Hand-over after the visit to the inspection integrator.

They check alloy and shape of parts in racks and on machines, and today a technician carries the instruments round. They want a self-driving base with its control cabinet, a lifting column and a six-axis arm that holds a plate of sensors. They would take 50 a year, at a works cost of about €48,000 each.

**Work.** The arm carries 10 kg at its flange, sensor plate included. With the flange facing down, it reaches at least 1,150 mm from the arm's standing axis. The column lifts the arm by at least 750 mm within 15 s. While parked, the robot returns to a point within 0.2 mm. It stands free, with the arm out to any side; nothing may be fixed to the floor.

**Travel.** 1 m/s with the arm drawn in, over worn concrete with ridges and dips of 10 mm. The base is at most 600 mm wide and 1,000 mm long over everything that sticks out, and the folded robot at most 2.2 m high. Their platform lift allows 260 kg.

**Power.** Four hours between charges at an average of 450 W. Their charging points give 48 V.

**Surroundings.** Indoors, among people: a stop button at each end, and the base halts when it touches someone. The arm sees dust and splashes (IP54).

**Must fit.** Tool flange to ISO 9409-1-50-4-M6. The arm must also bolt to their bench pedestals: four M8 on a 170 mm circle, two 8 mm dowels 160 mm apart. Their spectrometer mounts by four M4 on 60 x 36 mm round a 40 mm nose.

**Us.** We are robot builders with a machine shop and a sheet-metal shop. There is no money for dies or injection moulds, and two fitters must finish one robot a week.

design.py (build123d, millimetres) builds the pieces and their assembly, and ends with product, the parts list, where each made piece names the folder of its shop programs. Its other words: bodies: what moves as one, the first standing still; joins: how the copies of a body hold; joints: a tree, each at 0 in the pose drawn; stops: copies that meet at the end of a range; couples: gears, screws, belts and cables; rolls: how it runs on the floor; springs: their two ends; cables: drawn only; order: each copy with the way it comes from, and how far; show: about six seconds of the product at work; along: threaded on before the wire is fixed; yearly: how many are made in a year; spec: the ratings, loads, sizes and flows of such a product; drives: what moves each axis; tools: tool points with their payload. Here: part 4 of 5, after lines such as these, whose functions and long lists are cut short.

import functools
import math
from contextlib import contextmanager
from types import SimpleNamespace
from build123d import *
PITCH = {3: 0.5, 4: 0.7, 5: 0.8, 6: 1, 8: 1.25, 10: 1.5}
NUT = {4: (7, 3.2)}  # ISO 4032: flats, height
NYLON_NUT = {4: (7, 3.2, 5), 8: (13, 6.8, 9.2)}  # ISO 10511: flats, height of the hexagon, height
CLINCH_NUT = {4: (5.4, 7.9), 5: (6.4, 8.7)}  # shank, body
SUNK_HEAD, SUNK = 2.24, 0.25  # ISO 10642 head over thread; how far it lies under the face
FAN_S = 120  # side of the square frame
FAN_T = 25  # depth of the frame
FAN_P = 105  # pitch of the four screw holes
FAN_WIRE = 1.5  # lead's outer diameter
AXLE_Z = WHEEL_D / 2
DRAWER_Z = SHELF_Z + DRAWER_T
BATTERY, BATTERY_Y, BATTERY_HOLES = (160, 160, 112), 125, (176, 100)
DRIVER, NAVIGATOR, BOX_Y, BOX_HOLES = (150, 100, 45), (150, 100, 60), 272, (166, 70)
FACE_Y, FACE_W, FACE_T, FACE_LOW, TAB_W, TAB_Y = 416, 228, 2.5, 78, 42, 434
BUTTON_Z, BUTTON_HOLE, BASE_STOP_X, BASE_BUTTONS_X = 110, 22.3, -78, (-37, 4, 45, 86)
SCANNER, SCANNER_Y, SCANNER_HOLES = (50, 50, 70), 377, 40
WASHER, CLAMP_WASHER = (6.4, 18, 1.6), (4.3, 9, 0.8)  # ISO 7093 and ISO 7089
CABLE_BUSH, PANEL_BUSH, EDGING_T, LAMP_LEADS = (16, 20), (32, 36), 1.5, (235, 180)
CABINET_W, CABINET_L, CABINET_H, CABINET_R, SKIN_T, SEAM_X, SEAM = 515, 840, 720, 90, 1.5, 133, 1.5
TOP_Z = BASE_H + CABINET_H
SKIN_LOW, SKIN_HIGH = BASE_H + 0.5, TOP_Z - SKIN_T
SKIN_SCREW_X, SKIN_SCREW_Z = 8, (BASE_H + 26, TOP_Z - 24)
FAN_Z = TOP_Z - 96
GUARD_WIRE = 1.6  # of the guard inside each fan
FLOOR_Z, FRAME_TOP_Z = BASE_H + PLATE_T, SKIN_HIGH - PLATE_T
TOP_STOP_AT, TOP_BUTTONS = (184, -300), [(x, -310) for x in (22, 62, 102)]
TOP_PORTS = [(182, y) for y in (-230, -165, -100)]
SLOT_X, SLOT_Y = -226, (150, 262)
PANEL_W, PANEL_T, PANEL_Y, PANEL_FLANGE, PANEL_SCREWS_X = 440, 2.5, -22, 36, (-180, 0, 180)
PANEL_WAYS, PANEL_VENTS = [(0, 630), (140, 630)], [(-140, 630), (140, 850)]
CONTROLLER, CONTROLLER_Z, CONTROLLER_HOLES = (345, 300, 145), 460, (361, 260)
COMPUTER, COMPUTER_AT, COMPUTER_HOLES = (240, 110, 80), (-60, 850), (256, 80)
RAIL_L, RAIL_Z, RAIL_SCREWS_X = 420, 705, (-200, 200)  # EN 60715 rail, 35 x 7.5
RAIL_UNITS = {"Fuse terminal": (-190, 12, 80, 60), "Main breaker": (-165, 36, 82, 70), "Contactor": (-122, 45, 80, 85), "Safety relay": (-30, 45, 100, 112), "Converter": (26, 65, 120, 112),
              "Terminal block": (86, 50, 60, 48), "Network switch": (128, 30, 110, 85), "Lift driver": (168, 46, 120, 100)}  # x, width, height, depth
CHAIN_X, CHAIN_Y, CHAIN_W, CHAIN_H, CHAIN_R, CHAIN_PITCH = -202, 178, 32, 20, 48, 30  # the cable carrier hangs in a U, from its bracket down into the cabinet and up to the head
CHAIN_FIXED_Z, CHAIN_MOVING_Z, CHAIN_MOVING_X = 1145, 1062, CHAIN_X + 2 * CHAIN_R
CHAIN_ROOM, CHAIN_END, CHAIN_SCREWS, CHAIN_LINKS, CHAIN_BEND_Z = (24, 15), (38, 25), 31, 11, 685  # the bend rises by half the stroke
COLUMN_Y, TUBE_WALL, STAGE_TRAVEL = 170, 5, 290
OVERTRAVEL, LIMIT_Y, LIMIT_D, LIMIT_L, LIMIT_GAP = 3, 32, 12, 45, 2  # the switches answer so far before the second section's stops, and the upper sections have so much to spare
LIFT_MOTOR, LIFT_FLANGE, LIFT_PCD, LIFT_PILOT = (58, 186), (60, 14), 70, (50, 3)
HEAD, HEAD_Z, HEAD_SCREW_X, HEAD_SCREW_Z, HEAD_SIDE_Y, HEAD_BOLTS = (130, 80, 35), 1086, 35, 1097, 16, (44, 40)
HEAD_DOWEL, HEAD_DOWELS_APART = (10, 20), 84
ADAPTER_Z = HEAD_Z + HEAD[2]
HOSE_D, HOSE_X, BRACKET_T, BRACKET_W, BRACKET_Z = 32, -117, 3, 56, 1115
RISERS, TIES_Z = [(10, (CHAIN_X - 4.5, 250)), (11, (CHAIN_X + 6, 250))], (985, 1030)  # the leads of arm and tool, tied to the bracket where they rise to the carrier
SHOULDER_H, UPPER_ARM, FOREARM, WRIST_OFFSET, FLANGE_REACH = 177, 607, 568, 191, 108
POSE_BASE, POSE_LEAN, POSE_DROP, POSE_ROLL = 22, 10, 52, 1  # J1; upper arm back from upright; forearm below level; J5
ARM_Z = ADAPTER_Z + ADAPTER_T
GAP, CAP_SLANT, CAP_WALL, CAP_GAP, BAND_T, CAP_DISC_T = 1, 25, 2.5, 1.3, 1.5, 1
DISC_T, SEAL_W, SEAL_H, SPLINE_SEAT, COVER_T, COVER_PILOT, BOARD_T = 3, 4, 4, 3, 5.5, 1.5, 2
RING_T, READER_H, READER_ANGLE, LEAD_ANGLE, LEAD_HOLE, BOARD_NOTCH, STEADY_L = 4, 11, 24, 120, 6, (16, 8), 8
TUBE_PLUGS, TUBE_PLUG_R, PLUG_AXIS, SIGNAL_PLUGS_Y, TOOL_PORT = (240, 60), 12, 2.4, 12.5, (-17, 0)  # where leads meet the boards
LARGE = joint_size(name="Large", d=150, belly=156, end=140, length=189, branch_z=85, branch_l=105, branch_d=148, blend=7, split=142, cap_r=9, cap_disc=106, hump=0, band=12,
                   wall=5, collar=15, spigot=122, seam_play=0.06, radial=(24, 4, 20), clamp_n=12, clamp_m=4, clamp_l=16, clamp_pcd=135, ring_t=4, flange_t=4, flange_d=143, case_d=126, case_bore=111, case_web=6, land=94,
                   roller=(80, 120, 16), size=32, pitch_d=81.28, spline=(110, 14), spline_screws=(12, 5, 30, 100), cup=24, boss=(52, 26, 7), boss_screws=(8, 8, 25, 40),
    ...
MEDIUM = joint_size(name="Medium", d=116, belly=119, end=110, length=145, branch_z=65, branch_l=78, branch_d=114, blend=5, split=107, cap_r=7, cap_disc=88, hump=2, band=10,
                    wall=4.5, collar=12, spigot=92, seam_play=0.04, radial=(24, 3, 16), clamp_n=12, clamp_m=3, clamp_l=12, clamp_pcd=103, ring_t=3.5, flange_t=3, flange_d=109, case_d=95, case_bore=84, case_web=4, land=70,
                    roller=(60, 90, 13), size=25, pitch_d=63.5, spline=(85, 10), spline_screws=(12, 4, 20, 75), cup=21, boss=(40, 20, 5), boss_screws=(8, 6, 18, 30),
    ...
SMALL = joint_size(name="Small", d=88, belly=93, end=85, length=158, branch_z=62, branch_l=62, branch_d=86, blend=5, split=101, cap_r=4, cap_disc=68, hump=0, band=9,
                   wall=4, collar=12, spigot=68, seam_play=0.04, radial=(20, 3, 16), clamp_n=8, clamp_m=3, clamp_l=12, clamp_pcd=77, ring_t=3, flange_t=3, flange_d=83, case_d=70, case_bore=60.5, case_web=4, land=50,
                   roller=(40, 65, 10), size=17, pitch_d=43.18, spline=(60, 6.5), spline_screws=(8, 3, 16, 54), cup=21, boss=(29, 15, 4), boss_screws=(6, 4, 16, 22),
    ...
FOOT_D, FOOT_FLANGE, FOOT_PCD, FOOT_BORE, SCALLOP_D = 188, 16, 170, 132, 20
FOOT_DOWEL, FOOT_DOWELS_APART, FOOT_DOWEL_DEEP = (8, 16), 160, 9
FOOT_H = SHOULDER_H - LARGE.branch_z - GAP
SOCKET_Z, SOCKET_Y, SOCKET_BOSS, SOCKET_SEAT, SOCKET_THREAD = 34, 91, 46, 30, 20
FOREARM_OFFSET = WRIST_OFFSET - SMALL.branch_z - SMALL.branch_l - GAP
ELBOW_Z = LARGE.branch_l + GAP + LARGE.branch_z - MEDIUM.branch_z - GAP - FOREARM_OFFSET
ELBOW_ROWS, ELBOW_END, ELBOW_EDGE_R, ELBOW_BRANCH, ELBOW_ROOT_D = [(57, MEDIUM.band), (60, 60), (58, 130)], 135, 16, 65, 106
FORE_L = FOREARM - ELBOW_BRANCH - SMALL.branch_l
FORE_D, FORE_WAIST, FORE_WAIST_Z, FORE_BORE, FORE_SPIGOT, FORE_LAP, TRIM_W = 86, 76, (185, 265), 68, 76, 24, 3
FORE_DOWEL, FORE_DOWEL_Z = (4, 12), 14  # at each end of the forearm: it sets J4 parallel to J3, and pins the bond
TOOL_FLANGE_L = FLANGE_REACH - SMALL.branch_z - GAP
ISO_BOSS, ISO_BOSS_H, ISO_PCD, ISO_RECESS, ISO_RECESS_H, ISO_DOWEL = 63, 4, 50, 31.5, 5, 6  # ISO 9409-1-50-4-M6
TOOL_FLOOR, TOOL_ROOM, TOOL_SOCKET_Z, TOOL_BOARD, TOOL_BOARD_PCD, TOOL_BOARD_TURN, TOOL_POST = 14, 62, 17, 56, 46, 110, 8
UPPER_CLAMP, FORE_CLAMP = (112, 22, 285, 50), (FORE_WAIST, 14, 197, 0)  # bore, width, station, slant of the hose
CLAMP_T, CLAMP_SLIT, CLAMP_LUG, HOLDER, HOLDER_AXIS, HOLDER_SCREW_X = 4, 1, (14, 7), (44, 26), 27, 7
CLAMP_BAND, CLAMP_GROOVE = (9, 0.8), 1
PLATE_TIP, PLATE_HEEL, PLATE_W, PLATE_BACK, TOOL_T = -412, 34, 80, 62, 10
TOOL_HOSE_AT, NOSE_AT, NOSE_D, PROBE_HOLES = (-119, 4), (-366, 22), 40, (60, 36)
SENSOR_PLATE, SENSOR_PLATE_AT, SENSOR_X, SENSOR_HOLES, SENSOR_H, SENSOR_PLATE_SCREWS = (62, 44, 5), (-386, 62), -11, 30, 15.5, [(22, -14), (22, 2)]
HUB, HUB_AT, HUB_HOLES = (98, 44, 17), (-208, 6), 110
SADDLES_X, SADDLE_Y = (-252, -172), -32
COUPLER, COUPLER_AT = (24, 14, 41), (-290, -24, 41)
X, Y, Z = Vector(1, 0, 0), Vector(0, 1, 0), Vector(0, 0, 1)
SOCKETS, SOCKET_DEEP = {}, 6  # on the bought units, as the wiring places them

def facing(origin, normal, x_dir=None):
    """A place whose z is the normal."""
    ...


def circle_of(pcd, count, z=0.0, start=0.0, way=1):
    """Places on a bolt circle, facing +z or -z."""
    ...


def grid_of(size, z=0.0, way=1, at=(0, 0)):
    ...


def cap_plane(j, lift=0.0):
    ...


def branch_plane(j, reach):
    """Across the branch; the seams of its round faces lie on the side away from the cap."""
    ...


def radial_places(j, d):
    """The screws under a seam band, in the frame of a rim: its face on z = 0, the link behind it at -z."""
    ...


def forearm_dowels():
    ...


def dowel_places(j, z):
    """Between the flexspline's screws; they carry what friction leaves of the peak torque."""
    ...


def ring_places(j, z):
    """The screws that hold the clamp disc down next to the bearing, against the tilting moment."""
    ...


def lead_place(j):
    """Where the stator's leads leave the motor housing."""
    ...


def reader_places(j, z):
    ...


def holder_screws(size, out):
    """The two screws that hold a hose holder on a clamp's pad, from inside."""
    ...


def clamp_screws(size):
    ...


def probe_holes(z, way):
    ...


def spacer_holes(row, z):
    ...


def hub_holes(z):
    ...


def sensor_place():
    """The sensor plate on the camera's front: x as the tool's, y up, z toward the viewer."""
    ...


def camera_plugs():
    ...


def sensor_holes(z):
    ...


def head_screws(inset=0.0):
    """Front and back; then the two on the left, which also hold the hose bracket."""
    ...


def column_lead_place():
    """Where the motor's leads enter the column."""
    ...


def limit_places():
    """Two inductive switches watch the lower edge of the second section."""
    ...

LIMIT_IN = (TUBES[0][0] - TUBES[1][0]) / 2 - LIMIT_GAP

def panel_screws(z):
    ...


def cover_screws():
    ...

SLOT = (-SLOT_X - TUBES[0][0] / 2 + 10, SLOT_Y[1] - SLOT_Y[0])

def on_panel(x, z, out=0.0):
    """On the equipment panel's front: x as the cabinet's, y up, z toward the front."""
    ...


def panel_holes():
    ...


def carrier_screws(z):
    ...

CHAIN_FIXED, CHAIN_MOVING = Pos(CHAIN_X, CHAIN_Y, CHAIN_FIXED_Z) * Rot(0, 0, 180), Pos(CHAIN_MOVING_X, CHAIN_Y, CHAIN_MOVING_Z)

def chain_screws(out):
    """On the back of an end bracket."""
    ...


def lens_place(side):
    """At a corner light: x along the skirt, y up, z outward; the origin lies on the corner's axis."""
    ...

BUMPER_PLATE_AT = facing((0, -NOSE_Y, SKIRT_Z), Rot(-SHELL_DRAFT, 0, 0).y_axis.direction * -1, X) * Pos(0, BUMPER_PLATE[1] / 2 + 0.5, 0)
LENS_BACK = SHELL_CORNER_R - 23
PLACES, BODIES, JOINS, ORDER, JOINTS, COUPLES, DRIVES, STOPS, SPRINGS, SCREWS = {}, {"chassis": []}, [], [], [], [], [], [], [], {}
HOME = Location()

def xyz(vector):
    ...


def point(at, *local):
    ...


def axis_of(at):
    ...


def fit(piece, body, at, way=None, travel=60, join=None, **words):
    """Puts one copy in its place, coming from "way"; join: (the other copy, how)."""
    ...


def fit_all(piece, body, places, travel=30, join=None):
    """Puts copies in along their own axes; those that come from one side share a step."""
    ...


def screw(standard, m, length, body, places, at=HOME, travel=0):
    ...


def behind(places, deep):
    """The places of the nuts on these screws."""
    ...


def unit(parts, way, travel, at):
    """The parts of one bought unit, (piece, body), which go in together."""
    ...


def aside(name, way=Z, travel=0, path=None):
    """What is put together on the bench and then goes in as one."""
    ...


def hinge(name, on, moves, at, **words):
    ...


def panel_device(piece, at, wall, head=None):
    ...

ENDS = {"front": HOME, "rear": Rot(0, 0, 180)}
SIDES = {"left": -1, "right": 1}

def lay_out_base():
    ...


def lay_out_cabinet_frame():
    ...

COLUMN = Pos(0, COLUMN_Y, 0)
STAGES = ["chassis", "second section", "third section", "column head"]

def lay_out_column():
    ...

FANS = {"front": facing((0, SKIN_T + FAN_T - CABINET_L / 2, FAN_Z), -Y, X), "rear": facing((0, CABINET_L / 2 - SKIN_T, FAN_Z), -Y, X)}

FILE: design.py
def lay_out_cabinet():
    with aside("equipment", -Y, 150):
        panel = fit("Equipment panel", "chassis", HOME)
        fit_all("Clinch nut M4", "chassis", behind(panel_holes(), PANEL_T), 10, (panel, "press"))
        fit_all("Clinch nut M5", "chassis", behind(panel_screws(FRAME_TOP_Z), PANEL_T), 10, (panel, "press"))
        fit_all("Panel bush", "chassis", behind([on_panel(*at) for at in PANEL_WAYS], 0), 10, (panel, "press"))
        for piece, at, holes in (("Arm controller", on_panel(0, CONTROLLER_Z), CONTROLLER_HOLES), ("Vision computer", on_panel(*COMPUTER_AT), COMPUTER_HOLES)):
            fit(piece, "chassis", at, -Y)
            screw("ISO4762", 4, 8, "chassis", grid_of(holes, 2), at, 150)
        rail = fit("Mounting rail", "chassis", on_panel(0, RAIL_Z), -Y)
        screw("ISO7380", 4, 8, "chassis", [on_panel(x, RAIL_Z, 1) for x in RAIL_SCREWS_X])
        for piece, (x, width, *_) in reversed(RAIL_UNITS.items()):
            for k in (1, 0) if piece == "Contactor" else (0,):
                fit(piece, "chassis", on_panel(x + k * (width + 1), RAIL_Z), -X, 450, (rail, "clamp"))  # they also snap on from the front
    screw("ISO4762", 5, 12, "chassis", panel_screws(FLOOR_Z + PANEL_T))
    screw("ISO10642", 5, 10, "chassis", panel_screws(SKIN_HIGH))
    with aside("carrier bracket", -Z, 220):
        bracket = fit("Carrier bracket", "chassis", HOME)
        fit_all("Clinch nut M5", "chassis", behind(carrier_screws(FRAME_TOP_Z), PANEL_T), 10, (bracket, "press"))
        fit("Carrier end", "chassis", CHAIN_FIXED, X, 20)
        screw("ISO4762", 3, 8, "chassis", chain_screws(PANEL_T), CHAIN_FIXED)
    screw("ISO4762", 5, 10, "chassis", carrier_screws(SKIN_HIGH))
    with aside("front cover", Z, 80):
        fit("Front cover", "chassis", HOME)
        panel_device("Top stop", Pos(*TOP_STOP_AT, TOP_Z), SKIN_T, ("Top stop head", 7))
        for at, device in zip((*TOP_BUTTONS, *TOP_PORTS), ("White plug", "White plug", "Power button", "Service port", "Service port", "Service port")):
            panel_device(device, Pos(*at, TOP_Z), SKIN_T)
    cover = fit("Left cover", "chassis", HOME, Z, 260)
    fit("Slot edging", "chassis", Pos(SLOT_X + SLOT[0] / 2, sum(SLOT_Y) / 2, SKIN_HIGH), join=(cover, "glue"), in_place="opened")
    fit("Right cover", "chassis", HOME, X, 120)
    screw("ISO7380", 3, 5, "chassis", [Pos(*at, TOP_Z) for at in cover_screws()])
    for z in TIES_Z:
        fit("Cable tie", "chassis", Pos(0, 0, z), join=(bracket, "linked"), in_place="tied")
    for name, end in ENDS.items():
        out, flat = -end.y_axis.direction, end * facing((0, SKIN_T - CABINET_L / 2, 0), -Y, X)
        fit("Side skin", "chassis", end, end.x_axis.direction, 150)
        with aside(f"{name} centre panel", out, 60):
            fit("Centre panel", "chassis", flat)
            unit([("Fan frame", "chassis"), ("Fan rotor", "chassis"), ("Fan leads", "chassis")], -out, 40, FANS[name])
            inside = flat * facing((0, FAN_Z, -FAN_T), -Z, X)
            fit("Fan guard", "chassis", inside, -out, 20)
            holes = [flat * Pos(0, FAN_Z, 0) * at for at in grid_of((FAN_P, FAN_P), SKIN_T)]
            screw("ISO7380", 4, 35, "chassis", holes)
            fit_all("Lock nut M4", "chassis", behind(holes, SKIN_T + FAN_T + GUARD_WIRE), 15)
    screw("ISO7380", 4, 8, "chassis", [end * facing((sx * SEAM_X + dx, -CABINET_L / 2, z), -Y) for end in ENDS.values() for sx in (-1, 1) for dx in (-SKIN_SCREW_X, SKIN_SCREW_X) for z in SKIN_SCREW_Z])


TURN, LEAN, DROP, ROLL = map(math.radians, (POSE_BASE, POSE_LEAN, POSE_DROP, POSE_ROLL))
ACROSS, AHEAD = Vector(-math.cos(TURN), -math.sin(TURN), 0), Vector(math.sin(TURN), -math.cos(TURN), 0)
UPPER_WAY, FORE_WAY, TOOL_UP = Z * math.cos(LEAN) - AHEAD * math.sin(LEAN), AHEAD * math.cos(DROP) - Z * math.sin(DROP), Z * math.cos(ROLL) - ACROSS * math.sin(ROLL)
SHOULDER_AT = Vector(0, COLUMN_Y, ARM_Z + SHOULDER_H)
UPPER_OFFSET = LARGE.branch_l + GAP + LARGE.branch_z
ELBOW_AT = SHOULDER_AT + UPPER_WAY * UPPER_ARM
WRIST_AT = ELBOW_AT + FORE_WAY * FOREARM
HAND_AT = WRIST_AT + ACROSS * WRIST_OFFSET + AHEAD * (SMALL.branch_z + GAP + SMALL.branch_l)

AXES = {  # size, frame, the body of the housing, the body of the output, range as drawn; with the hose on, the controller keeps J1 and the wrist within half a turn each way
    "J1": (LARGE, facing(SHOULDER_AT - Z * LARGE.branch_z, Z, ACROSS), "shoulder", "column head", (-360 - POSE_BASE, 360 - POSE_BASE)),
    "J2": (LARGE, facing(SHOULDER_AT + ACROSS * (LARGE.branch_l + GAP), ACROSS, UPPER_WAY), "upper arm", "shoulder", (-360 - POSE_LEAN, 360 - POSE_LEAN)),
    "J3": (MEDIUM, facing(ELBOW_AT + ACROSS * (UPPER_OFFSET - MEDIUM.branch_z), ACROSS, -UPPER_WAY), "upper arm", "forearm", (90 + POSE_LEAN + POSE_DROP - 160, 90 + POSE_LEAN + POSE_DROP + 160)),
    "J4": (SMALL, facing(WRIST_AT + ACROSS * (FOREARM_OFFSET + SMALL.branch_z), -ACROSS, -FORE_WAY), "forearm", "wrist 1", (-360, 360)),
    "J5": (SMALL, facing(WRIST_AT + ACROSS * WRIST_OFFSET + AHEAD * SMALL.branch_z, -AHEAD, -ACROSS), "wrist 1", "wrist 2", (-360, 360)),
    "J6": (SMALL, facing(HAND_AT - TOOL_UP * SMALL.branch_z, TOOL_UP, -AHEAD), "wrist 2", "tool", (-360, 360))}
FOOT = Pos(0, COLUMN_Y, ARM_Z)
UPPER = facing(SHOULDER_AT + ACROSS * UPPER_OFFSET + UPPER_WAY * LARGE.branch_l, UPPER_WAY, ACROSS)
ELBOW = facing(ELBOW_AT + ACROSS * (FOREARM_OFFSET + ELBOW_Z), -ACROSS, FORE_WAY)
FORE = facing(ELBOW_AT + ACROSS * FOREARM_OFFSET + FORE_WAY * ELBOW_BRANCH, FORE_WAY, ACROSS)
TOOL = facing(HAND_AT - TOOL_UP * FLANGE_REACH, TOOL_UP, X - TOOL_UP * TOOL_UP.X)
# Each output flange is clocked to the rim that it is screwed into.
RIMS = {"J1": FOOT * Pos(0, 0, FOOT_H), "J2": AXES["J1"][1] * Location(branch_plane(LARGE, LARGE.branch_l)), "J3": ELBOW * Rot(180, 0, 0),
        "J4": AXES["J5"][1] * Location(branch_plane(SMALL, SMALL.branch_l)), "J5": AXES["J6"][1] * Location(branch_plane(SMALL, SMALL.branch_l)), "J6": TOOL * Pos(0, 0, TOOL_FLANGE_L)}
CLAMPS = [UPPER * Pos(0, 0, UPPER_CLAMP[2]) * Rot(0, 0, 170), FORE * Pos(0, 0, FORE_CLAMP[2]) * Rot(0, 0, 180)]
HOLDERS = [at * Rot(0, size[3], 0) * Pos(0, size[0] / 2 + CLAMP_T + 2, 0) for at, size in zip(CLAMPS, (UPPER_CLAMP, FORE_CLAMP))]


def lay_out_joint(axis):
    """One joint, from its housing to its board; gives the housing's copy."""
    j, at, fixed, output, swing = AXES[axis]
    out, rear, rotor, part = RIMS[axis] * Pos(0, 0, GAP), axis_of(at), f"{axis} rotor", lambda piece: f"{j.name} {piece}"
    front = -rear
    housing = fit("Forearm housing" if axis == "J4" else part("housing"), fixed, at)
    with aside(f"{axis} cartridge", front, j.board_z + 10):
        case = fit(part("motor housing"), fixed, at)
        stator = fit(part("stator"), fixed, at, rear, 60, (case, "glue"))
        fit_all("Lead bush", fixed, [at * lead_place(j) * Pos(0, 0, -5.3)], 10, (case, "press"))
        with aside(rotor, rear, 80):
            shaft = fit(part("motor shaft"), rotor, at)
            fit(part("steady bush"), rotor, at * Pos(0, 0, j.shaft_end - STEADY_L), rear, 15, (shaft, "press"))  # it guides the centre tube and keeps the grease back
            magnets = fit(part("rotor"), rotor, at, rear, 80, (shaft, "glue"))
            balls = [unit([(part("bearing inner ring"), rotor), (part("bearing outer ring"), fixed)], way, 50, at * Pos(0, 0, z)) for way, z in ((front, j.ball_z), (rear, j.rear_ball_z))]
        fit(part("wave washer"), fixed, at * Pos(0, 0, j.rear_ball_z + j.ball[2]), rear, 50)
        fit(part("motor cover"), fixed, at, rear, 50)
        fit_all(f"Standoff M3x{j.posts[0]}+10", fixed, [at * place for place in circle_of(j.post_pcd, 3, j.brake_z, 60)])
        unit([(part("brake"), fixed), (part("brake disc"), rotor)], rear, 50, at)
        screw("ISO4762", 3, j.brake[2], fixed, circle_of(j.brake_pcd, 3, j.brake_z + j.brake[2] - 4.5), at, 20)
        fit(part("motor encoder ring"), rotor, at, rear, 40, (shaft, "glue"))  # retaining compound, as on stator, rotor and centre tube
        wave = fit(part("wave generator"), rotor, at, front, 30)
        fit(part("circlip"), rotor, at * Pos(0, 0, j.spline_z - j.clip[3]), front, 20)
        fit(part("circular spline"), fixed, at, front, 30)
        gear_case = fit(part("gear case"), fixed, at, front, 30)
        count, m, length, pcd = j.spline_screws
        screw("ISO4762", m, length, fixed, circle_of(pcd, count, j.spline_z - j.case_web, way=-1), at, 40)
        with aside(f"{axis} output", front, j.tube_end + 10):
            flange = fit(part("output flange"), output, out)
            tube = fit(part("centre tube"), output, out, rear, 50, (flange, "glue"))
            with aside(f"{axis} seal", rear, j.tube_end + 10):
                ring = fit(part("clamp ring"), fixed, at)
                fit(part("lip seal"), fixed, at, front, 20, (ring, "press"))
            roller = unit([(part("roller bearing inner ring"), output), (part("roller bearing outer ring"), fixed)], rear, j.tube_end, at * Pos(0, 0, j.roller_z))
            fit(part("clamp disc"), output, out * Pos(0, 0, j.disc_z), rear, j.tube_end)
            if j.ring_screws:
                screw("ISO10642", *j.ring_screws[1:3], output, ring_places(j, j.boss_z), out)
            cup = fit(part("flexspline"), output, out, rear, j.tube_end)
            fit_all(part("dowel"), output, [out * place for place in dowel_places(j, j.boss_z + j.boss[2] - SUNK - j.dowels[2])], 50, (flange, "press"))
            count, m, length, pcd = j.boss_screws
            screw("ISO4762", m, length, output, circle_of(pcd, count, j.boss_z + j.boss[2]), out, 30)
        fit(part("output encoder ring"), output, out, rear, 30, (tube, "glue"))
        fit(part("encoder reader"), fixed, at, rear, 30)
        screw("ISO4762", 3, 12, fixed, reader_places(j, j.encoder_z + READER_H - 3.5), at)
    screw("ISO4762", j.clamp_m, j.clamp_l, fixed, circle_of(j.clamp_pcd, j.clamp_n, j.ring_z, way=-1), at, 20)
    fit(part("drive board"), fixed, at * Pos(0, 0, j.board_z), rear, 60)
    fit_all(f"Standoff M3x{j.posts[1]}", fixed, [at * place for place in circle_of(j.post_pcd, 3, j.board_z + BOARD_T, 60)])
    JOINS.extend([[balls[0][0], shaft, "press"], [balls[1][0], shaft, "press"], [balls[0][1], case, "glue"]])  # the front bearing locates the shaft
    JOINS.extend([[roller[0], flange, "press"], [roller[1], gear_case, "press"]])  # push fits, clamped by the disc and the ring
    parent, child = (output, fixed) if axis in ("J1", "J2") else (fixed, output)
    hinge(axis, parent, child, at, range=list(swing))
    hinge(rotor, fixed, rotor, at)
    COUPLES.append({"follows": rotor, "drive": axis, "ratio": j.ratio if child == fixed else -j.ratio, "between": [wave, cup], "unit": True})
    DRIVES.append({"joint": axis, "by": [stator, magnets], "rated": j.rated, "peak": j.peak, "speed": j.speed, "brake": True})
    return housing


def close_cap(axis):
    """The caps go on last, when the strands have been drawn through the whole arm and plugged in."""
    j, at, fixed, *_ = AXES[axis]
    rear = axis_of(at)
    fit(f"{j.name} gasket", fixed, at * Location(cap_plane(j)), rear, 85)
    cap = fit(f"{j.name} cap", fixed, at, rear, 85)
    screw("ISO4762", 3, 8, fixed, circle_of(j.post_pcd, 3, j.post_z + 2.5, 60), at, 10)
    fit(f"{j.name} cap disc", fixed, at * Pos(0, 0, j.length - CAP_DISC_T), rear, 10, (cap, "glue"))  # self-adhesive; it peels off to free the cap's screws


def close_seam(j, rim, body):
    screw("ISO10642", j.radial[1], j.radial[2], body, radial_places(j, j.branch_d - 2), rim)
    fit(f"{j.name} band", body, rim, in_place="opened")  # a closed ring, stretched over the link and slid onto the screws


def lay_out_arm():
    head = STAGES[3]
    with aside("column head", Z, 40):
        block = fit("Column head", head, COLUMN)
        fit("Head plug", head, COLUMN, -Z, 30)
        fit_all("Head dowel", head, [COLUMN * at for at in circle_of(HEAD_DOWELS_APART, 2, ADAPTER_Z - HEAD_DOWEL[1] / 2)], 20, (block, "press"))
        adapter = fit("Arm adapter", head, COLUMN, Z)
        fit_all("Foot dowel", head, [COLUMN * at for at in circle_of(FOOT_DOWELS_APART, 2, ARM_Z - FOOT_DOWEL[1] / 2)], 20, (adapter, "press"))
        screw("ISO10642", 8, 40, head, grid_of(HEAD_BOLTS, ARM_Z), COLUMN)
    screw("ISO10642", 6, 20, head, head_screws()[0], COLUMN)
    with aside("cable carrier", path=[[-32, 0, 0], [0, 0, 420]]):
        fit("Carrier hanger", head, HOME)
        fit("Cable carrier", head, CHAIN_MOVING, -X, 20)
        screw("ISO4762", 3, 8, head, chain_screws(PANEL_T), CHAIN_MOVING)
    fit("Hose bracket", head, COLUMN, -X, 20)
    screw("ISO7380", 6, 25, head, head_screws(-PANEL_T - BRACKET_T)[1], COLUMN)
    fit("Hose fitting", head, COLUMN * Pos(HOSE_X, 0, BRACKET_Z), Z, 30)
    fit("Fitting nut", head, COLUMN * Pos(HOSE_X, 0, BRACKET_Z - BRACKET_T) * Rot(180, 0, 30), -Z, 15)
    fit("Arm foot", head, FOOT, Z)
    screw("ISO4762", 8, 25, head, circle_of(FOOT_PCD, 4, FOOT_FLANGE - 0.5, 45), FOOT, 60)
    socket = FOOT * facing((0, -SOCKET_Y, SOCKET_Z), -Y)
    fit("Arm socket", head, socket, -Y, 30)
    fit("Arm plug", head, socket * Pos(0, 0, 5), -Y, 30)
    for axis, body in (("J1", head), ("J2", "shoulder")):
        with aside(axis, axis_of(RIMS[axis]), 40):
            lay_out_joint(axis)
        close_seam(LARGE, RIMS[axis], body)
    fit("Upper arm", "upper arm", UPPER, UPPER_WAY, 40)
    close_seam(LARGE, UPPER, "upper arm")
    with aside("J3", UPPER_WAY, 40):
        lay_out_joint("J3")
    close_seam(MEDIUM, AXES["J3"][1] * Location(branch_plane(MEDIUM, MEDIUM.branch_l)), "upper arm")
    with aside("forearm", -ACROSS, 40):
        elbow = fit("Elbow", "forearm", ELBOW)
        with aside("forearm tube", FORE_WAY, 40):
            tube = fit("Forearm", "forearm", FORE)
            fit("Trim ring", "forearm", FORE, -FORE_WAY, 10)
            fit("Trim ring", "forearm", FORE * Pos(0, 0, FORE_L - TRIM_W), FORE_WAY, 10)
        with aside("J4", FORE_WAY, 40):
            housing = lay_out_joint("J4")
        JOINS.extend([[tube, elbow, "glue"], [tube, housing, "glue"]])  # epoxy, which sets with the dowels in
        for at, casting in zip(forearm_dowels(), (elbow, housing)):
            fit_all("Forearm dowel", "forearm", [FORE * at * Pos(0, 0, -FORE_DOWEL[1] - 0.5)], 20, (casting, "press"))
        for axis, before, body in (("J5", "J4", "wrist 1"), ("J6", "J5", "wrist 2")):
            with aside(axis, -axis_of(RIMS[before]), 30):
                lay_out_joint(axis)
            close_seam(SMALL, RIMS[before], body)
        with aside("tool flange", -TOOL_UP, 30):
            fit("Tool flange", "tool", TOOL)
            fit("Tool socket", "tool", TOOL * facing((-SMALL.d / 2, 0, TOOL_SOCKET_Z + 1), -X), -TOOL.x_axis.direction, 30)
            fit_all(f"Standoff M3x{TOOL_POST}", "tool", [TOOL * at for at in circle_of(TOOL_BOARD_PCD, 2, TOOL_FLOOR, TOOL_BOARD_TURN)], 40)
            fit("Tool board", "tool", TOOL * Pos(0, 0, TOOL_FLOOR + TOOL_POST), TOOL_UP, 40)
            screw("ISO4762", 3, 6, "tool", circle_of(TOOL_BOARD_PCD, 2, TOOL_FLOOR + TOOL_POST + BOARD_T, TOOL_BOARD_TURN), TOOL, 20)
        close_seam(SMALL, RIMS["J6"], "tool")
    close_seam(MEDIUM, RIMS["J3"], "forearm")
    for axis in AXES:
        close_cap(axis)
    for name, size, at, holder, body in zip(("Upper", "Forearm"), (UPPER_CLAMP, FORE_CLAMP), CLAMPS, HOLDERS, ("upper arm", "forearm")):
        way = at.y_axis.direction
        with aside(f"{name} hose holder", way, 70):
            fit(f"{name} clamp saddle", body, at)
            fit("Hose holder", body, holder, way, 20)
            screw("forming", 3, 12, body, holder_screws(size, 0), at)
        fit(f"{name} clamp strap", body, at * Rot(0, 0, 180), -way, 50)
        fit(f"{name} clamp band", body, at * Rot(0, 0, 180), -way, 50)
        holes = [at * Rot(0, 0, 180) * place * Pos(0, 0, CLAMP_BAND[1]) for place in clamp_screws(size)]
        backs, under = behind(holes, CLAMP_SLIT + 2 * CLAMP_LUG[1] + CLAMP_BAND[1]), Pos(0, 0, CLAMP_WASHER[2])
        fit_all("Washer M4", body, holes + backs, 10)
        screw("ISO4762", 4, 25, body, [hole * under for hole in holes])
        fit_all("Lock nut M4", body, [back * under for back in backs], 15)


def lay_out_tool():
    up, front = TOOL_UP, -TOOL.y_axis.direction
    with aside("tool", -up, 30):
        plate = fit("Tool plate", "tool", TOOL)
        fit("Tool pilot", "tool", TOOL, up, 15, (plate, "press"))
        fit("Tool dowel", "tool", TOOL * circle_of(ISO_PCD, 1, -7, 270)[0], up, 20, (plate, "press"))
        fit("Inspection probe", "tool", TOOL, up, 50)
        screw("ISO4762", 4, 16, "tool", probe_holes(-TOOL_T, -1), TOOL)
        with aside("camera", up, 40):
            fit("Camera spacer", "tool", TOOL)
            fit("Camera", "tool", TOOL, up, 20)
            screw("ISO4762", 5, 12, "tool", spacer_holes(1, 5.5), TOOL)
            face = TOOL * sensor_place()
            fit("Sensor plate", "tool", face, front, 20)
            screw("ISO7380", 3, 10, "tool", [Pos(*at, SENSOR_PLATE[2]) for at in SENSOR_PLATE_SCREWS], face)
            fit("Range sensor", "tool", face * Pos(0, 0, SENSOR_PLATE[2]), front, 20)
            screw("ISO4762", 3, 20, "tool", sensor_holes(SENSOR_PLATE[2] + SENSOR_H), face)
            fit_all("Camera plug", "tool", [TOOL * at * Pos(0, 0, 4.2) for at in camera_plugs()])
        screw("ISO4762", 5, 20, "tool", spacer_holes(0, -TOOL_T), TOOL)
        fit("Signal hub", "tool", TOOL, up, 20)
        screw("ISO7380", 4, 8, "tool", hub_holes(2), TOOL)
        saddles = [TOOL * facing((x, SADDLE_Y, -TOOL_T), -Z, X) for x in SADDLES_X]
        fit_all("Tie saddle", "tool", saddles)
        screw("ISO7380", 4, 8, "tool", [at * Pos(0, 0, 2) for at in saddles])
        fit("Hose fitting", "tool", TOOL * Pos(*TOOL_HOSE_AT, 0), up, 30)
        fit("Lead coupler", "tool", TOOL * Pos(*COUPLER_AT), up, 30)  # it hangs in its leads
    screw("ISO4762", 6, 18, "tool", circle_of(ISO_PCD, 4, -TOOL_T, 45, -1), TOOL)


for lay_out in (lay_out_base, lay_out_cabinet_frame, lay_out_column, lay_out_cabinet, lay_out_arm, lay_out_tool):
    lay_out()


# ================================================================ cables
# Supply rails
#   48 V, 50 Ah: two fused packs in parallel -> main breaker, 63 A -> fuse terminal, and through both contactors -> terminal block (10 mm2).
#   The battery switch in the rear panel turns both packs off at their own protection boards, before a cover comes off.
#   48 V from the fuse terminal: converter, 10 A; charge socket, 16 A.
#   48 V switched, from the fuses of the terminal block: wheel driver 30 A, lift driver 10 A, arm controller 16 A -> arm cable -> drive boards J1 to J6 in a chain (1.5 mm2, insulated for 150 C) -> tool board.
#   24 V, 10 A, from the converter, which either power button turns on: safety relay, network switch, the arm controller's logic, vision and navigation computers, both fans, brake release switch.
#   On each drive board: 12 V for the gate drivers and, pulsed from the arm cable, the brake; 5 V and 3.3 V for encoders, processor and CAN.
# Drivers and inputs
#   J1 to J6: three phase wires (1 mm2; rated and peak 13 and 17 A, 8.5 and 12 A, 2.5 and 6 A by size), a brake lead and an encoder lead go to the joint's own board; power and CAN run through every centre tube.
#   Wheel and lift gearmotors: one lead for motor and brake, one for the encoder, to the wheel driver and the lift driver. Both limit switches -> lift driver.
#   Three stop buttons, both bumpers, the field outputs of both scanners, the charge socket's pilot contact and the reset button -> safety relay, each on its own lead.
#   Safety relay -> at once the quick-stop inputs of arm controller, wheel driver and lift driver; 1 s later the coils of both contactors: every drive loses its 48 V, and every brake closes.
#   Brake release switch, while its key is held -> to the left the wheel driver's brake outputs, so that the robot can be pushed; to the right the arm controller, which puts 24 V, limited to 3 A,
#   on the arm cable: the boards open their brakes in pulses, with the windings shorted. Neither needs the contactors.
#   Scanners, corner lights and mode switch -> navigation computer. Camera and signal hub have data and 24 V from the vision computer, through the hose.
#   The controllers let the base run over 0.3 m/s only with the column down and the arm drawn in, and stop the arm before the centre of mass comes within 40 of a tipping edge.
#   The same margin holds in motion: the arm controller times each move so that the resultant of weight and inertia stays within it.
# Each lead ends in a keyed socket of its unit, or at a terminal; the plugs on the leads are not drawn
CABLES = []
RED, DARK, BUS, MOTOR, GREY, NET = "#c0281e plastic", "black rubber", "#7a3fa0 plastic", "#e07818 plastic", "#8d8f92 plastic", "#2b6ac0 plastic"


def on(body, at, *points):
    return [(body, point(at, *p)) for p in points]


def plugged(copy, d, mouth, outside):
    """Gives a bought unit a socket where a lead meets it; the lead ends on that socket's floor."""
    piece, number = copy.rsplit("-", 1)
    way = (outside[1] - mouth[1]).normalized()
    at = PLACES[piece][int(number) - 1].inverse() * facing(mouth[1], way)
    SOCKETS.setdefault(piece, {})[tuple(round(v) for v in at.position)] = (at, d)
    return mouth[0], mouth[1] - way * SOCKET_DEEP


def lead(d, finish, *stations, start=None, end=None):
    """A cable along straight legs, with bends of 3.5 diameters; a bare point is on the chassis. start, end: the copies that it is plugged into."""
    stations = [s if isinstance(s[0], str) else ("chassis", Vector(s)) for s in stations]
    for copy, k, neighbour in ((start, 0, 1), (end, -1, -2)):
        if copy:
            stations[k] = plugged(copy, d, stations[k], stations[neighbour])
    legs = [b[1] - a[1] for a, b in zip(stations, stations[1:])]
    through = [[stations[0][0], xyz(stations[0][1]), xyz(legs[0].normalized())]]
    for (body, at), before, after in zip(stations[1:], legs, legs[1:]):
        a, b = before.normalized(), after.normalized()
        back = 3.5 * d * math.tan(math.radians(a.get_angle(b)) / 2)
        bend = [(at - a * back, a), (at + b * back, b)] if back > 0.1 * d else [(at, (a + b).normalized())]
        through.extend([body, xyz(p), xyz(way)] for p, way in bend if math.dist(xyz(p), through[-1][1]) > 0.2 * d)
    if math.dist(xyz(stations[-1][1]), through[-1][1]) > 0.2 * d:
        through.append([stations[-1][0], xyz(stations[-1][1]), xyz(legs[-1].normalized())])
    CABLES.append({"d": d, "finish": finish, "through": through})


def hang(d, finish, *stations):
    """A cable in free curves; a third entry holds its direction at that station."""
    through = []
    for k, (body, at, *way) in enumerate(stations):
        way = way[0] if way else (Vector(at) - Vector(stations[k - 1][1])).normalized() + (Vector(stations[k + 1][1]) - Vector(at)).normalized()
        through.append([body, xyz(at), xyz(Vector(way).normalized())])
    CABLES.append({"d": d, "finish": finish, "through": through})


# The three strands of the arm's trunk: diameter, finish, place in a centre tube, the way it leaves the tube, place in the board's notch.
STRANDS = [(2.6, RED, (-1.4, 1.4), TUBE_PLUGS[0], -6), (2.6, DARK, (-1.4, -1.4), TUBE_PLUGS[0], -1), (2.2, BUS, (-1.4, 0), TUBE_PLUGS[1], 6)]


def tube_run(axis, strand):
    """From its plug on the board, down the centre tube, to the mouth of the output flange."""
    (j, at, fixed, output, _), (d, _, (x, y), angle, _) = AXES[axis], strand
    frame, level = at * Rot(0, 0, angle), j.board_z + BOARD_T + PLUG_AXIS
    return [*on(fixed, frame, (TUBE_PLUG_R, y, level), (x, y, level)), *on(output, frame, (x, y, -3))]


def branch_run(axis, strand):
    """From its plug on the board, through the notch, down beside the motor and out along the branch."""
    (j, at, fixed, *_), y = AXES[axis], strand[4]
    level, x = j.board_z + BOARD_T + PLUG_AXIS, j.notch_r
    return on(fixed, at, (j.plug_r, y, level), (x, y, level), (x, y / 2, j.branch_z), (x + 10.5, y / 2, j.branch_z))


def wire_arm():
    for k, strand in enumerate(STRANDS):
        d, finish, side = *strand[:2], (-2.8, 0, 2.8)[k]
        lead(d, finish, *tube_run("J1", strand), *on(STAGES[3], FOOT, (side, 0, SOCKET_Z), (side, 12 - SOCKET_Y, SOCKET_Z)))
        lead(d, finish, *branch_run("J1", strand), *reversed(tube_run("J2", strand)))
        lead(d, finish, *branch_run("J2", strand), *reversed(branch_run("J3", strand)))
        lead(d, finish, *tube_run("J3", strand), *on("forearm", ELBOW, (0, side, ELBOW_Z)), *reversed(branch_run("J4", strand)))
        for before, after in (("J4", "J5"), ("J5", "J6")):
            lead(d, finish, *tube_run(before, strand), *reversed(branch_run(after, strand)))
        (x, y), level = strand[2], TOOL_FLOOR + TOOL_POST + BOARD_T + PLUG_AXIS - TOOL_FLANGE_L - GAP
        lead(d, finish, *tube_run("J6", strand), *on("tool", AXES["J6"][1] * Rot(0, 0, strand[3]), (x, y, level), (TUBE_PLUG_R, y, level)))
    lead(2, GREY, *on("tool", TOOL, (8 - SMALL.d / 2, 0, TOOL_SOCKET_Z + 1), (*TOOL_PORT, TOOL_FLOOR + TOOL_POST - PLUG_AXIS)))
    for j, at, fixed, *_ in AXES.values():
        frame, level, out = at * Rot(0, 0, LEAD_ANGLE), j.board_z + BOARD_T + PLUG_AXIS, j.stator / 2 + 12
        for y, z, pin in ((-0.92, -0.53, -2.6), (0, 1.06, 0), (0.92, -0.53, 2.6)):
            lead(1.8, MOTOR, *on(fixed, frame, (j.stator / 2 - j.rim, y, j.cover_z - 5.5 + z), (out + 2, y, j.cover_z - 5.5 + z), (out + 1, pin, level), (j.plug_r, pin, level)))
        lead(1.6, DARK, *on(fixed, frame, (math.sqrt(j.brake[0] ** 2 / 4 - 25), -5, j.brake_z + 8), (out - 2, -5, j.brake_z + 8), (out - 2, -5, level), (j.plug_r, -SIGNAL_PLUGS_Y, level)))
        reader = Rot(0, 0, 180 - READER_ANGLE - 14 - LEAD_ANGLE) * Pos(j.reader_r + 4.5, 0, j.encoder_z + 4)
        lead(1.8, GREY, *on(fixed, frame, tuple(reader.position), (out - 2, 5, j.encoder_z + 4), (out - 2, 5, level), (j.plug_r, SIGNAL_PLUGS_Y, level)))


def carrier_run(y):
    """From the fixed end down the links that roll, round the bend, and up to those that stay straight."""
    bend = [(STAGES[1], (CHAIN_X + CHAIN_R * (1 - math.cos(a)), y, CHAIN_BEND_Z - CHAIN_R * math.sin(a)), X * math.sin(a) - Z * math.cos(a)) for a in map(math.radians, range(0, 181, 45))]
    return [("chassis", (CHAIN_X, y, CHAIN_FIXED_Z - CHAIN_END[1]), -Z), *bend, (STAGES[3], (CHAIN_MOVING_X, y, CHAIN_MOVING_Z - CHAIN_END[1] - CHAIN_LINKS * CHAIN_PITCH), Z)]


def wire_column():
    """The leads of arm and tool rise beside the carrier's bracket, turn down into its fixed end, and go with it to the head.
    The carrier's rolling links are drawn as two strands, and the corrugated hose smooth"""
    head, socket = STAGES[3], Vector(0, COLUMN_Y - SOCKET_Y - 39, ARM_Z + SOCKET_Z)
    for side in (-1, 1):
        hang(CHAIN_W / 2, "#17181c plastic", *carrier_run(CHAIN_Y + side * CHAIN_W / 4))
    for (d, riser), y, source, start, end in (
            (RISERS[0], CHAIN_Y - 6, "Arm controller-1", [(-CONTROLLER[0] / 2, -90, 560), (-238, -90, 560), (-238, 120, 560), (*RISERS[0][1], 560)],
             [(head, (CHAIN_MOVING_X, CHAIN_Y - 38, CHAIN_MOVING_Z + 32), -Y), (head, (-88, COLUMN_Y - 90, 1096)), (head, (-45, COLUMN_Y - 158, 1118)), (head, (-8, COLUMN_Y - 168, 1156)), (head, socket, Y)]),
            (RISERS[1], CHAIN_Y + 6, "Vision computer-1", [(COMPUTER_AT[0] - COMPUTER[0] / 2, -62, 850), (-238, -62, 850), (-238, 40, 850), (-238, 100, 600), (-238, 200, 600), (*RISERS[1][1], 600)],
             [(head, (HOSE_X + 5, COLUMN_Y + 4, BRACKET_Z - 11), Z), (head, (HOSE_X + 5, COLUMN_Y + 4, BRACKET_Z + 8), Z)])):
        lead(d, DARK, *start, *((*riser, z) for z in (*TIES_Z, CHAIN_FIXED_Z + 10)), start=source)
        rise, r = CABLES.pop()["through"], (riser[1] - y) / 2
        hang(d, DARK, *rise, ("chassis", ((riser[0] + CHAIN_X) / 2, y + r, CHAIN_FIXED_Z + 10 + r), -Y), ("chassis", (CHAIN_X, y, CHAIN_FIXED_Z + 10), -Z), *carrier_run(y), (head, (CHAIN_MOVING_X, y, CHAIN_MOVING_Z), Z), *end)
    (upper, fore), fitting = (at * Pos(0, HOLDER_AXIS, 0) for at in HOLDERS), TOOL * Pos(*TOOL_HOSE_AT, 0)
    hang(HOSE_D, "#666b78 plastic", (head, (HOSE_X, COLUMN_Y, BRACKET_Z + 8), Z), (head, (HOSE_X, COLUMN_Y, BRACKET_Z + 36), Z), (head, (-165, 160, 1212), (-1, -0.2, 0.2)), ("shoulder", (-270, 130, 1222), (-1, -0.1, 0.2)),
         ("shoulder", (-375, 155, 1310)), ("shoulder", (-336, 250, 1445)), ("upper arm", (-276, 255, 1573)), ("upper arm", upper.position, axis_of(upper)), ("upper arm", (-130, 300, 1690)),
         ("upper arm", (-30, 300, 1660)), ("forearm", (55, 240, 1716)), ("forearm", (25, 135, 1791)), ("forearm", fore.position, axis_of(fore)), ("forearm", (25, -50, 1630)),
         ("wrist 1", (95, -150, 1495)), ("wrist 1", (130, -240, 1360)), ("wrist 2", (90, -335, 1288)), ("tool", (-10, -400, 1352)), ("tool", (-85, -370, 1440)), ("tool", (-135, -300, 1470)),
         ("tool", point(fitting, 0, 0, 36), -TOOL_UP), ("tool", point(fitting, 0, 0, 8), -TOOL_UP))


def wire_tool():
    fitting, (cx, cy, low), high = TOOL_HOSE_AT, COUPLER_AT, COUPLER_AT[2] + COUPLER[2]
    plugs = [tuple(point(at, 0, 0, 50.2)) for at in camera_plugs()]
    for k, (x, y, z) in enumerate(plugs):  # data and power of the camera: under the plate, round its edge, and down into the plugs
        lead(5, (DARK, "#23262d plastic")[k], *on("tool", TOOL, (fitting[0] + 6, fitting[1] - 3 - 5 * k, 8), (fitting[0] + 6, fitting[1] - 3 - 5 * k, -16 - 3 * k), (-185, -20 + 5 * k, -16 - 3 * k), (-272, -20 + 5 * k, -16 - 3 * k),
                                                  (-300 + 5 * k, -48, -16 - 3 * k), (-300 + 5 * k, -48, z + 19), (x, y, z + 19), (x, y, z)))
    lead(5, DARK, *on("tool", TOOL, (fitting[0] + 6, fitting[1] + 4, 8), (fitting[0] + 6, fitting[1] + 4, -21), (-150, -10, -21), (-150, -48, -21), (-150, -48, 8), (HUB_AT[0] + HUB[0] / 2 - 14, HUB_AT[1] - HUB[1] / 2, 8)))
    for k in (0, 1):  # the hub's two outputs, their spare length tied down along the plate
        lead(6, DARK, *on("tool", TOOL, (HUB_AT[0] + HUB[0] / 2, HUB_AT[1] + 16, 5 + 6 * k), (-145, 31, 3.5 + 6 * k), (-92, 31, 3.5 + 6 * k), (-92, -30, 3.5 + 6 * k), (cx + 5 - 10 * k, -30, 3.5 + 6 * k), (cx + 5 - 10 * k, cy, low)))
    top = HUB[2] + 19
    hang(3.5, DARK, *(("tool", point(TOOL, *at), (TOOL * Pos(*way)).position - TOOL.position) for at, way in (((HUB_AT[0] - 24, HUB_AT[1], top), Z), ((-248, 6, 62), -X), ((-270, 6, 34), -Z), ((HUB_AT[0] - HUB[0] / 2, 6, 9), X))))
    hang(4, DARK, *(("tool", point(TOOL, *at), (TOOL * Pos(*way)).position - TOOL.position) for at, way in (((HUB_AT[0] + 7, HUB_AT[1], top), Z), ((-240, -8, 73), -X), ((cx + COUPLER[0] / 2, cy, 66), (-1, 0, -0.4)))))
    hang(5, DARK, *(("tool", point(TOOL, *at), (TOOL * Pos(*way)).position - TOOL.position) for at, way in (((cx + 4, cy, high), Z), ((-318, -30, 140), (-1, -0.3, 0.3)), ((-365, -62, 136), (-1, -0.6, -0.4)), ((-392, -88, 82), -Z))))
    hang(4, DARK, *(("tool", point(TOOL, *at), (TOOL * Pos(*way)).position - TOOL.position) for at, way in (((cx - 5, cy, high), Z), ((-325, -16, 140), (-1, 0.1, 0.8)), ((-362, -6, 163), -X), ((-380, 4, 128), -Z))))


def terminal(name, row, column=0.0, second=False):
    """A terminal of a unit on the rail, and the point in front of it from which its lead comes; row 1 is the upper one."""
    x, width, height, depth = RAIL_UNITS[name]
    at = on_panel(x + second * (width + 1) + column * width / 4, RAIL_Z + row * 0.39 * height, 0.7 * depth)
    return lambda y: [tuple(at.position), (at.position.X, y, at.position.Z)]


def patch(d, finish, start, end, y):
    """From terminal to terminal, in a loop in front of the rail."""
    lead(d, finish, *start(y), *reversed(end(y)))


def descent(start, x, y, z):
    """From a terminal down through the cable way in the floor."""
    return [*start(y), (x, y, 330), (x, y, z)]

def to_rear(start, x, y, z, lane):
    """The same, and then beside the batteries."""
    return [*descent(start, x, y, z), (lane, y, z), (lane, 225, z)]


def to_controller(d, finish, start, y):
    """From a terminal down into the top of the arm controller."""
    lead(d, finish, *start(y), (start(y)[0][0], y, CONTROLLER_Z + CONTROLLER[1] / 2), end="Arm controller-1")


def to_device(end, x, z, deep=32):
    """Down between the unit on a drawer and the end panel, into the back of a panel device."""
    return on("chassis", ENDS[end], (x, -GAP_Y, z), (x, -GAP_Y, BUTTON_Z + 12), (x, deep - FACE_Y, BUTTON_Z))


def to_bumper(end):
    """Under the panel devices, round the panel's tab and through the skirt."""
    (_, y, z), x = BUMPER_PLATE_AT.position, TAB_W / 2 + 7
    return on("chassis", ENDS[end], (x, -GAP_Y, 177), (x, -GAP_Y, 130), (x, -375, 130), (x, -375, z), (x, -FACE_Y - 4, z), (0, -FACE_Y - 4, z), (0, y, z))


def to_scanner(end, x):
    return on("chassis", ENDS[end], (x, -265, 196), (x, -335, 171), (x, SCANNER[1] / 2 - SCANNER_Y, 171))


GAP_Y, DRIVER_TOP, NAVIGATOR_TOP, BATTERY_FACE = BOX_Y + DRIVER[1] / 2 + 7, DRAWER_Z + DRIVER[2], DRAWER_Z + NAVIGATOR[2], BATTERY_Y + BATTERY[1] / 2  # each pack has its sockets on the outer face
breaker, block, converter, relay, contactor, switch, lift, fuse = (functools.partial(terminal, name) for name in ("Main breaker", "Terminal block", "Converter", "Safety relay", "Contactor", "Network switch", "Lift driver", "Fuse terminal"))


def wire_cabinet():
    for k, finish in enumerate((RED, DARK)):
        x, z = 64 - 12 * k, 206 - 8 * k
        lead(6, finish, *descent(breaker(-1, 2 * k - 1), -x, -230, z), (-x, -BATTERY_FACE, z), end="Battery-1")
        lead(6, finish, *descent(breaker(-1, 2 * k - 1), -x, -240, z), (-112, -240, z), (-112, 234, z), (x, 234, z), (x, BATTERY_FACE, z), end="Battery-2")
    lead(7, RED, *to_rear(fuse(-1, 1), -30, -215, 188, -123), (-BASE_BUTTONS_X[3], 280, 182), *to_device("rear", BASE_BUTTONS_X[3], 170))
    patch(6, RED, breaker(1, -1), contactor(1, 0), -140)
    patch(6, RED, contactor(-1, -1), contactor(-1, 1, True), -130)
    patch(6, RED, contactor(1, 0, True), block(1, -1), -165)
    patch(6, DARK, breaker(1, 1), block(1, 1), -180)
    patch(5, GREY, breaker(1, 0), fuse(-1, -1), -120)
    patch(5, GREY, fuse(1, 0), converter(1, -1), -195)
    to_controller(9, DARK, block(-1, -1), -150)
    patch(7, DARK, block(-1, 1), lift(-1, -1), -150)
    lead(9, DARK, *descent(block(-1, 0), 0, -238, DRIVER_TOP), end="Wheel driver-1")
    # 24 V
    patch(4, GREY, converter(1, 1), switch(1, -1), -160)
    patch(4, GREY, converter(1, -1.5), relay(1, 1.5), -152)
    to_controller(4, GREY, converter(-1, -0.5), -140)
    x = RAIL_UNITS["Converter"][0]
    lead(4, GREY, *converter(1, 0)(-150), (x, -150, 840), (x, PANEL_Y - COMPUTER[2], 840), end="Vision computer-1")
    lead(3, DARK, *converter(1, 0.5)(-300), (0, -300, 770), *on("chassis", FANS["front"], (0, -FAN_S / 2 - 28, FAN_WIRE / 2), (0, -FAN_S / 2 - 12, FAN_WIRE / 2)))
    lead(3, DARK, *converter(-1, 0.5)(-150), (8, -150, 630), (8, 40, 630), (125, 80, 630), (125, 300, 700), *on("chassis", FANS["rear"], (0, -FAN_S / 2 - 45, 12), (0, -FAN_S / 2 - 12, FAN_WIRE / 2)))
    lead(4, GREY, *descent(converter(-1, 0), 52, -246, 166), *to_device("front", BASE_BUTTONS_X[3], 166))
    lead(4, GREY, *converter(1, -0.5)(TOP_BUTTONS[2][1]), (*TOP_BUTTONS[2], 820), (*TOP_BUTTONS[2], TOP_Z - 32))
    for finish, start, x, z in ((GREY, converter(-1, 1), 44, 200), (NET, switch(-1, -1), 30, 190)):
        lead(5, finish, *to_rear(start, x, -215, z, 112)[:-1], (112, 255, z), (x, 255, z), (x, 255, NAVIGATOR_TOP), end="Navigation computer-1")
    # network
    to_controller(5, NET, switch(-1, 1), -140)
    lead(5, NET, *switch(1, 1)(-140), (40, -140, 860), (40, PANEL_Y - COMPUTER[2], 860), end="Vision computer-1")
    patch(4, BUS, switch(1, 0), lift(1, 0), -140)
    for k, (x, y) in enumerate(TOP_PORTS):
        lead(5, NET, *switch(1, k / 2 - 0.5)(-235 + 35 * k), (x, y, 830 + 20 * k), (x, y, TOP_Z - 32))
    # the column
    for d, finish, column, y, z, rise in ((7, MOTOR, 1, COLUMN_Y - 3.6, 628, 8), (5, GREY, 0, COLUMN_Y + 4, 636, -8)):
        low = column_lead_place().position.Z
        lead(d, finish, *lift(-1, column)(-150), (140, -150, z), (140, y, z), (140, y, low), (72, y, low), (50, COLUMN_Y, low + rise), (LIFT_MOTOR[0] / 2 + 1, COLUMN_Y, low + rise), end="Lift gearmotor-1")
    for at, side in zip(limit_places(), (-1, 1)):
        (x, y, z), way = point(COLUMN * at, 0, 0, LIMIT_L - LIMIT_IN), PANEL_WAYS[1][0] + 9 * side
        lead(4, DARK, *lift(-1, side / 2)(-125), (way, -125, 626), (way, 20, 626), (160, 80, 626), (160, y, z), (x, y, z))


def wire_stop_circuit():
    # inputs
    lead(5, MOTOR, *relay(1, 0.5)(-300), (*TOP_STOP_AT, 800), (*TOP_STOP_AT, TOP_Z - 47))
    lead(5, MOTOR, *descent(relay(-1, -0.45), -30, -244, 164), *to_device("front", BASE_STOP_X, 164, 47))
    lead(5, MOTOR, *to_rear(relay(-1, 1.75), 58, -215, 210, 112), (-BASE_STOP_X + 4, 275, 182), *to_device("rear", BASE_STOP_X, 174, 47))
    lead(3, MOTOR, *descent(relay(-1, 1.3), 40, -244, 164), *to_device("front", BASE_BUTTONS_X[2], 164))
    lead(3, MOTOR, *descent(relay(-1, 0.9), 28, -244, 177), *to_bumper("front"))
    lead(3, MOTOR, *to_rear(relay(-1, -1.3), -46, -218, 214, -98), (-40, 265, 190), *to_bumper("rear"))
    lead(4, MOTOR, *descent(relay(-1, 0.45), 10, -244, 171), to_scanner("front", 10)[-1], end="Laser scanner-1")
    lead(4, MOTOR, *to_rear(relay(-1, -0.9), -40, -212, 214, -90), *to_scanner("rear", 10), end="Laser scanner-2")
    lead(3, MOTOR, *to_rear(relay(-1, -1.75), -52, -223, 214, -106), (-BASE_BUTTONS_X[3] - 7, 280, 190), *to_device("rear", BASE_BUTTONS_X[3] + 6, 176))
    # outputs
    to_controller(3, MOTOR, relay(1, 0), -156)
    patch(3, MOTOR, relay(1, 1), lift(1, -1), -172)
    lead(3, MOTOR, *descent(relay(-1, 0), -16, -238, DRIVER_TOP), end="Wheel driver-1")
    patch(3, MOTOR, relay(1, -1.5), contactor(1, 1), -150)
    patch(3, MOTOR, relay(1, -1), contactor(1, -1, True), -160)
    # brake release
    x = BASE_BUTTONS_X[0]
    lead(4, GREY, *to_rear(converter(-1, 1.5), 66, -223, 216, 100), (-x + 5, 270, 200), *to_device("rear", x - 5, 178, 47))
    lead(3, GREY, (60, -120, CONTROLLER_Z - CONTROLLER[1] / 2), (60, -120, 270), (58, -229, 270), (58, -229, 206), (92, -229, 206), (92, 225, 206), (-x, 270, 194), *to_device("rear", x, 178, 47), start="Arm controller-1")
    lead(3, GREY, (64, -262, DRIVER_TOP), (64, -262, 182), (90, -225, 182), (90, 225, 182), (-x - 5, 280, 182), *to_device("rear", x + 5, 178, 47), start="Wheel driver-1")
    # battery switch
    x = BASE_BUTTONS_X[2]
    lead(3, GREY, (-20, BATTERY_FACE, 184), (-20, 240, 184), (3 - x, 280, 182), *to_device("rear", x - 3, 178, 47), start="Battery-2")
    lead(3, GREY, (20, -BATTERY_FACE, 184), (20, -222, 184), (-87, -222, 176), (-87, 225, 178), (-3 - x, 280, 180), *to_device("rear", x + 3, 178, 47), start="Battery-1")


def wire_base():
    """What hangs on the wheel driver and on the navigation computer."""
    driver, navigator, (lamp_y, lamp_z) = "Wheel driver-1", "Navigation computer-1", LAMP_LEADS
    for k, (hand, side) in enumerate(SIDES.items()):
        for d, finish, y, lane, z, x, r in ((7, MOTOR, -BOX_Y, 104, 160, 63, 31), (5, GREY, -BOX_Y - 16, 116, 150, 30, 28)):
            lead(d, finish, (side * DRIVER[0] / 2, y, 136), (side * lane, y, 136), (side * lane, -225, z), (side * lane, 0, z), *on(f"{hand} rocker", HOME, (side * x, 0, z), (side * x, 0, AXLE_Z + r)),
                 start=driver, end=f"Wheel gearmotor-{k + 1}")
        for name, end in ENDS.items():
            lamp = end * lens_place(side) * Pos(0, 0, LENS_BACK - 4)
            out, along = math.copysign(1, lamp.position.X), math.copysign(1, lamp.position.Y)
            y = lamp_y + 12 * (name == "rear")
            way = [(out * 95, y, 156), (out * 112, lamp_y, lamp_z)] if name == "rear" else [(out * 100, y, 156), (out * 118, 180, 172), (out * 118, -200, 172), (out * 112, -lamp_y, lamp_z)]
            lead(3, DARK, (out * NAVIGATOR[0] / 2, y, 156), *way, (out * 185, along * lamp_y, lamp_z), tuple(point(lamp, 0, 45, 1)), tuple(point(lamp, 0, 6, 1)), start=navigator)
    lead(4, BUS, (-NAVIGATOR[0] / 2, 272, 138), (-126, 272, 138), (-126, -304, 138), (-DRIVER[0] / 2, -304, 138), start=navigator, end=driver)
    lead(4, DARK, (-60, 250, NAVIGATOR_TOP), (-60, 250, 190), (-100, 200, 182), (-100, -250, 186), (-10, -310, 171), to_scanner("front", -10)[-1], start=navigator, end="Laser scanner-1")
    lead(4, DARK, (10, 265, NAVIGATOR_TOP), *to_scanner("rear", -10), start=navigator, end="Laser scanner-2")
    lead(3, GREY, (-48, 236, NAVIGATOR_TOP), (-48, 236, 186), (-94, 205, 176), (-94, -245, 180), *to_device("front", BASE_BUTTONS_X[1], 162), start=navigator)
    x = -BASE_BUTTONS_X[1]
    lead(5, NET, (x, BOX_Y + NAVIGATOR[1] / 2, BUTTON_Z + 14), (x, 345, BUTTON_Z + 14), (x, 365, BUTTON_Z), (x, FACE_Y - 32, BUTTON_Z), start=navigator)


for wire in (wire_arm, wire_column, wire_tool, wire_cabinet, wire_stop_circuit, wire_base):
    wire()


# ================================================================ the list of pieces
def made(name, material, finish, **words):
    return {name: {"folder": name.lower().replace(" ", "_"), "material": material, "finish": finish, **words}}


def bought(name, sold_as, material, finish, grams, threads=(), **words):
    return {name: {"bought": sold_as, "material": material, "finish": finish, "grams": grams, **({"threads": list(threads)} if threads else {}), **words}}


def threads(places, d, deep, male=False, pitch=None):
    """Threads that run from these places along their -z."""
    return [{"male": male, "d": d, "pitch": pitch or PITCH[d], "from": xyz(at.position), "to": xyz(point(at, 0, 0, -deep))} for at in places]


def standoff(name, m, length, stud):
    return bought(name, f"male-female hexagon standoff M{m} x {length} + {stud}, brass", "brass", "nickel", round(0.02 * m * m * (length + 2), 1),
                  threads([HOME], m, stud, True) + threads([Pos(0, 0, length)], m, min(2.5 * m, length - 1)))


def device(name, sold_as, finish, grams):
    return bought(name, sold_as, "pa6", finish, grams, threads([HOME], 22, 16, True, 1))


AL, CAST, STEEL, SHEET = "aluminium 6061-T6", "aluminium A356", "mild steel S235", "steel DC01"
ARM_WHITE, CABINET_WHITE, BLUE, BLACK = "#d4d5d9 paint", "#dcdcd8 paint", "#2438a0 plastic", "#17181c plastic"
SCANNER_SOLD_AS = "laser scanner 24 V 4 W, 270 degrees, 10 m, with field outputs"
LIFT_SCREW_SOLD_AS = "telescopic ball screw, three stages 16, 28 and 40 x 5, with safety nuts, end machined to order, 7.8 kN"
NUTS = {f"{name} M{m}": f"{standard} M{m}" for name, standard, sizes in (("Nut", "ISO4032", NUT), ("Lock nut", "ISO10511", NYLON_NUT), ("Clinch nut", "CLINCH", CLINCH_NUT), ("Washer", "ISO7089", [4])) for m in sizes}
PIECES = {name: {"bought": standard, "finish": "stainless steel" if "7380" in standard else "zinc steel"} for name, standard in {**SCREWS, **NUTS}.items()}
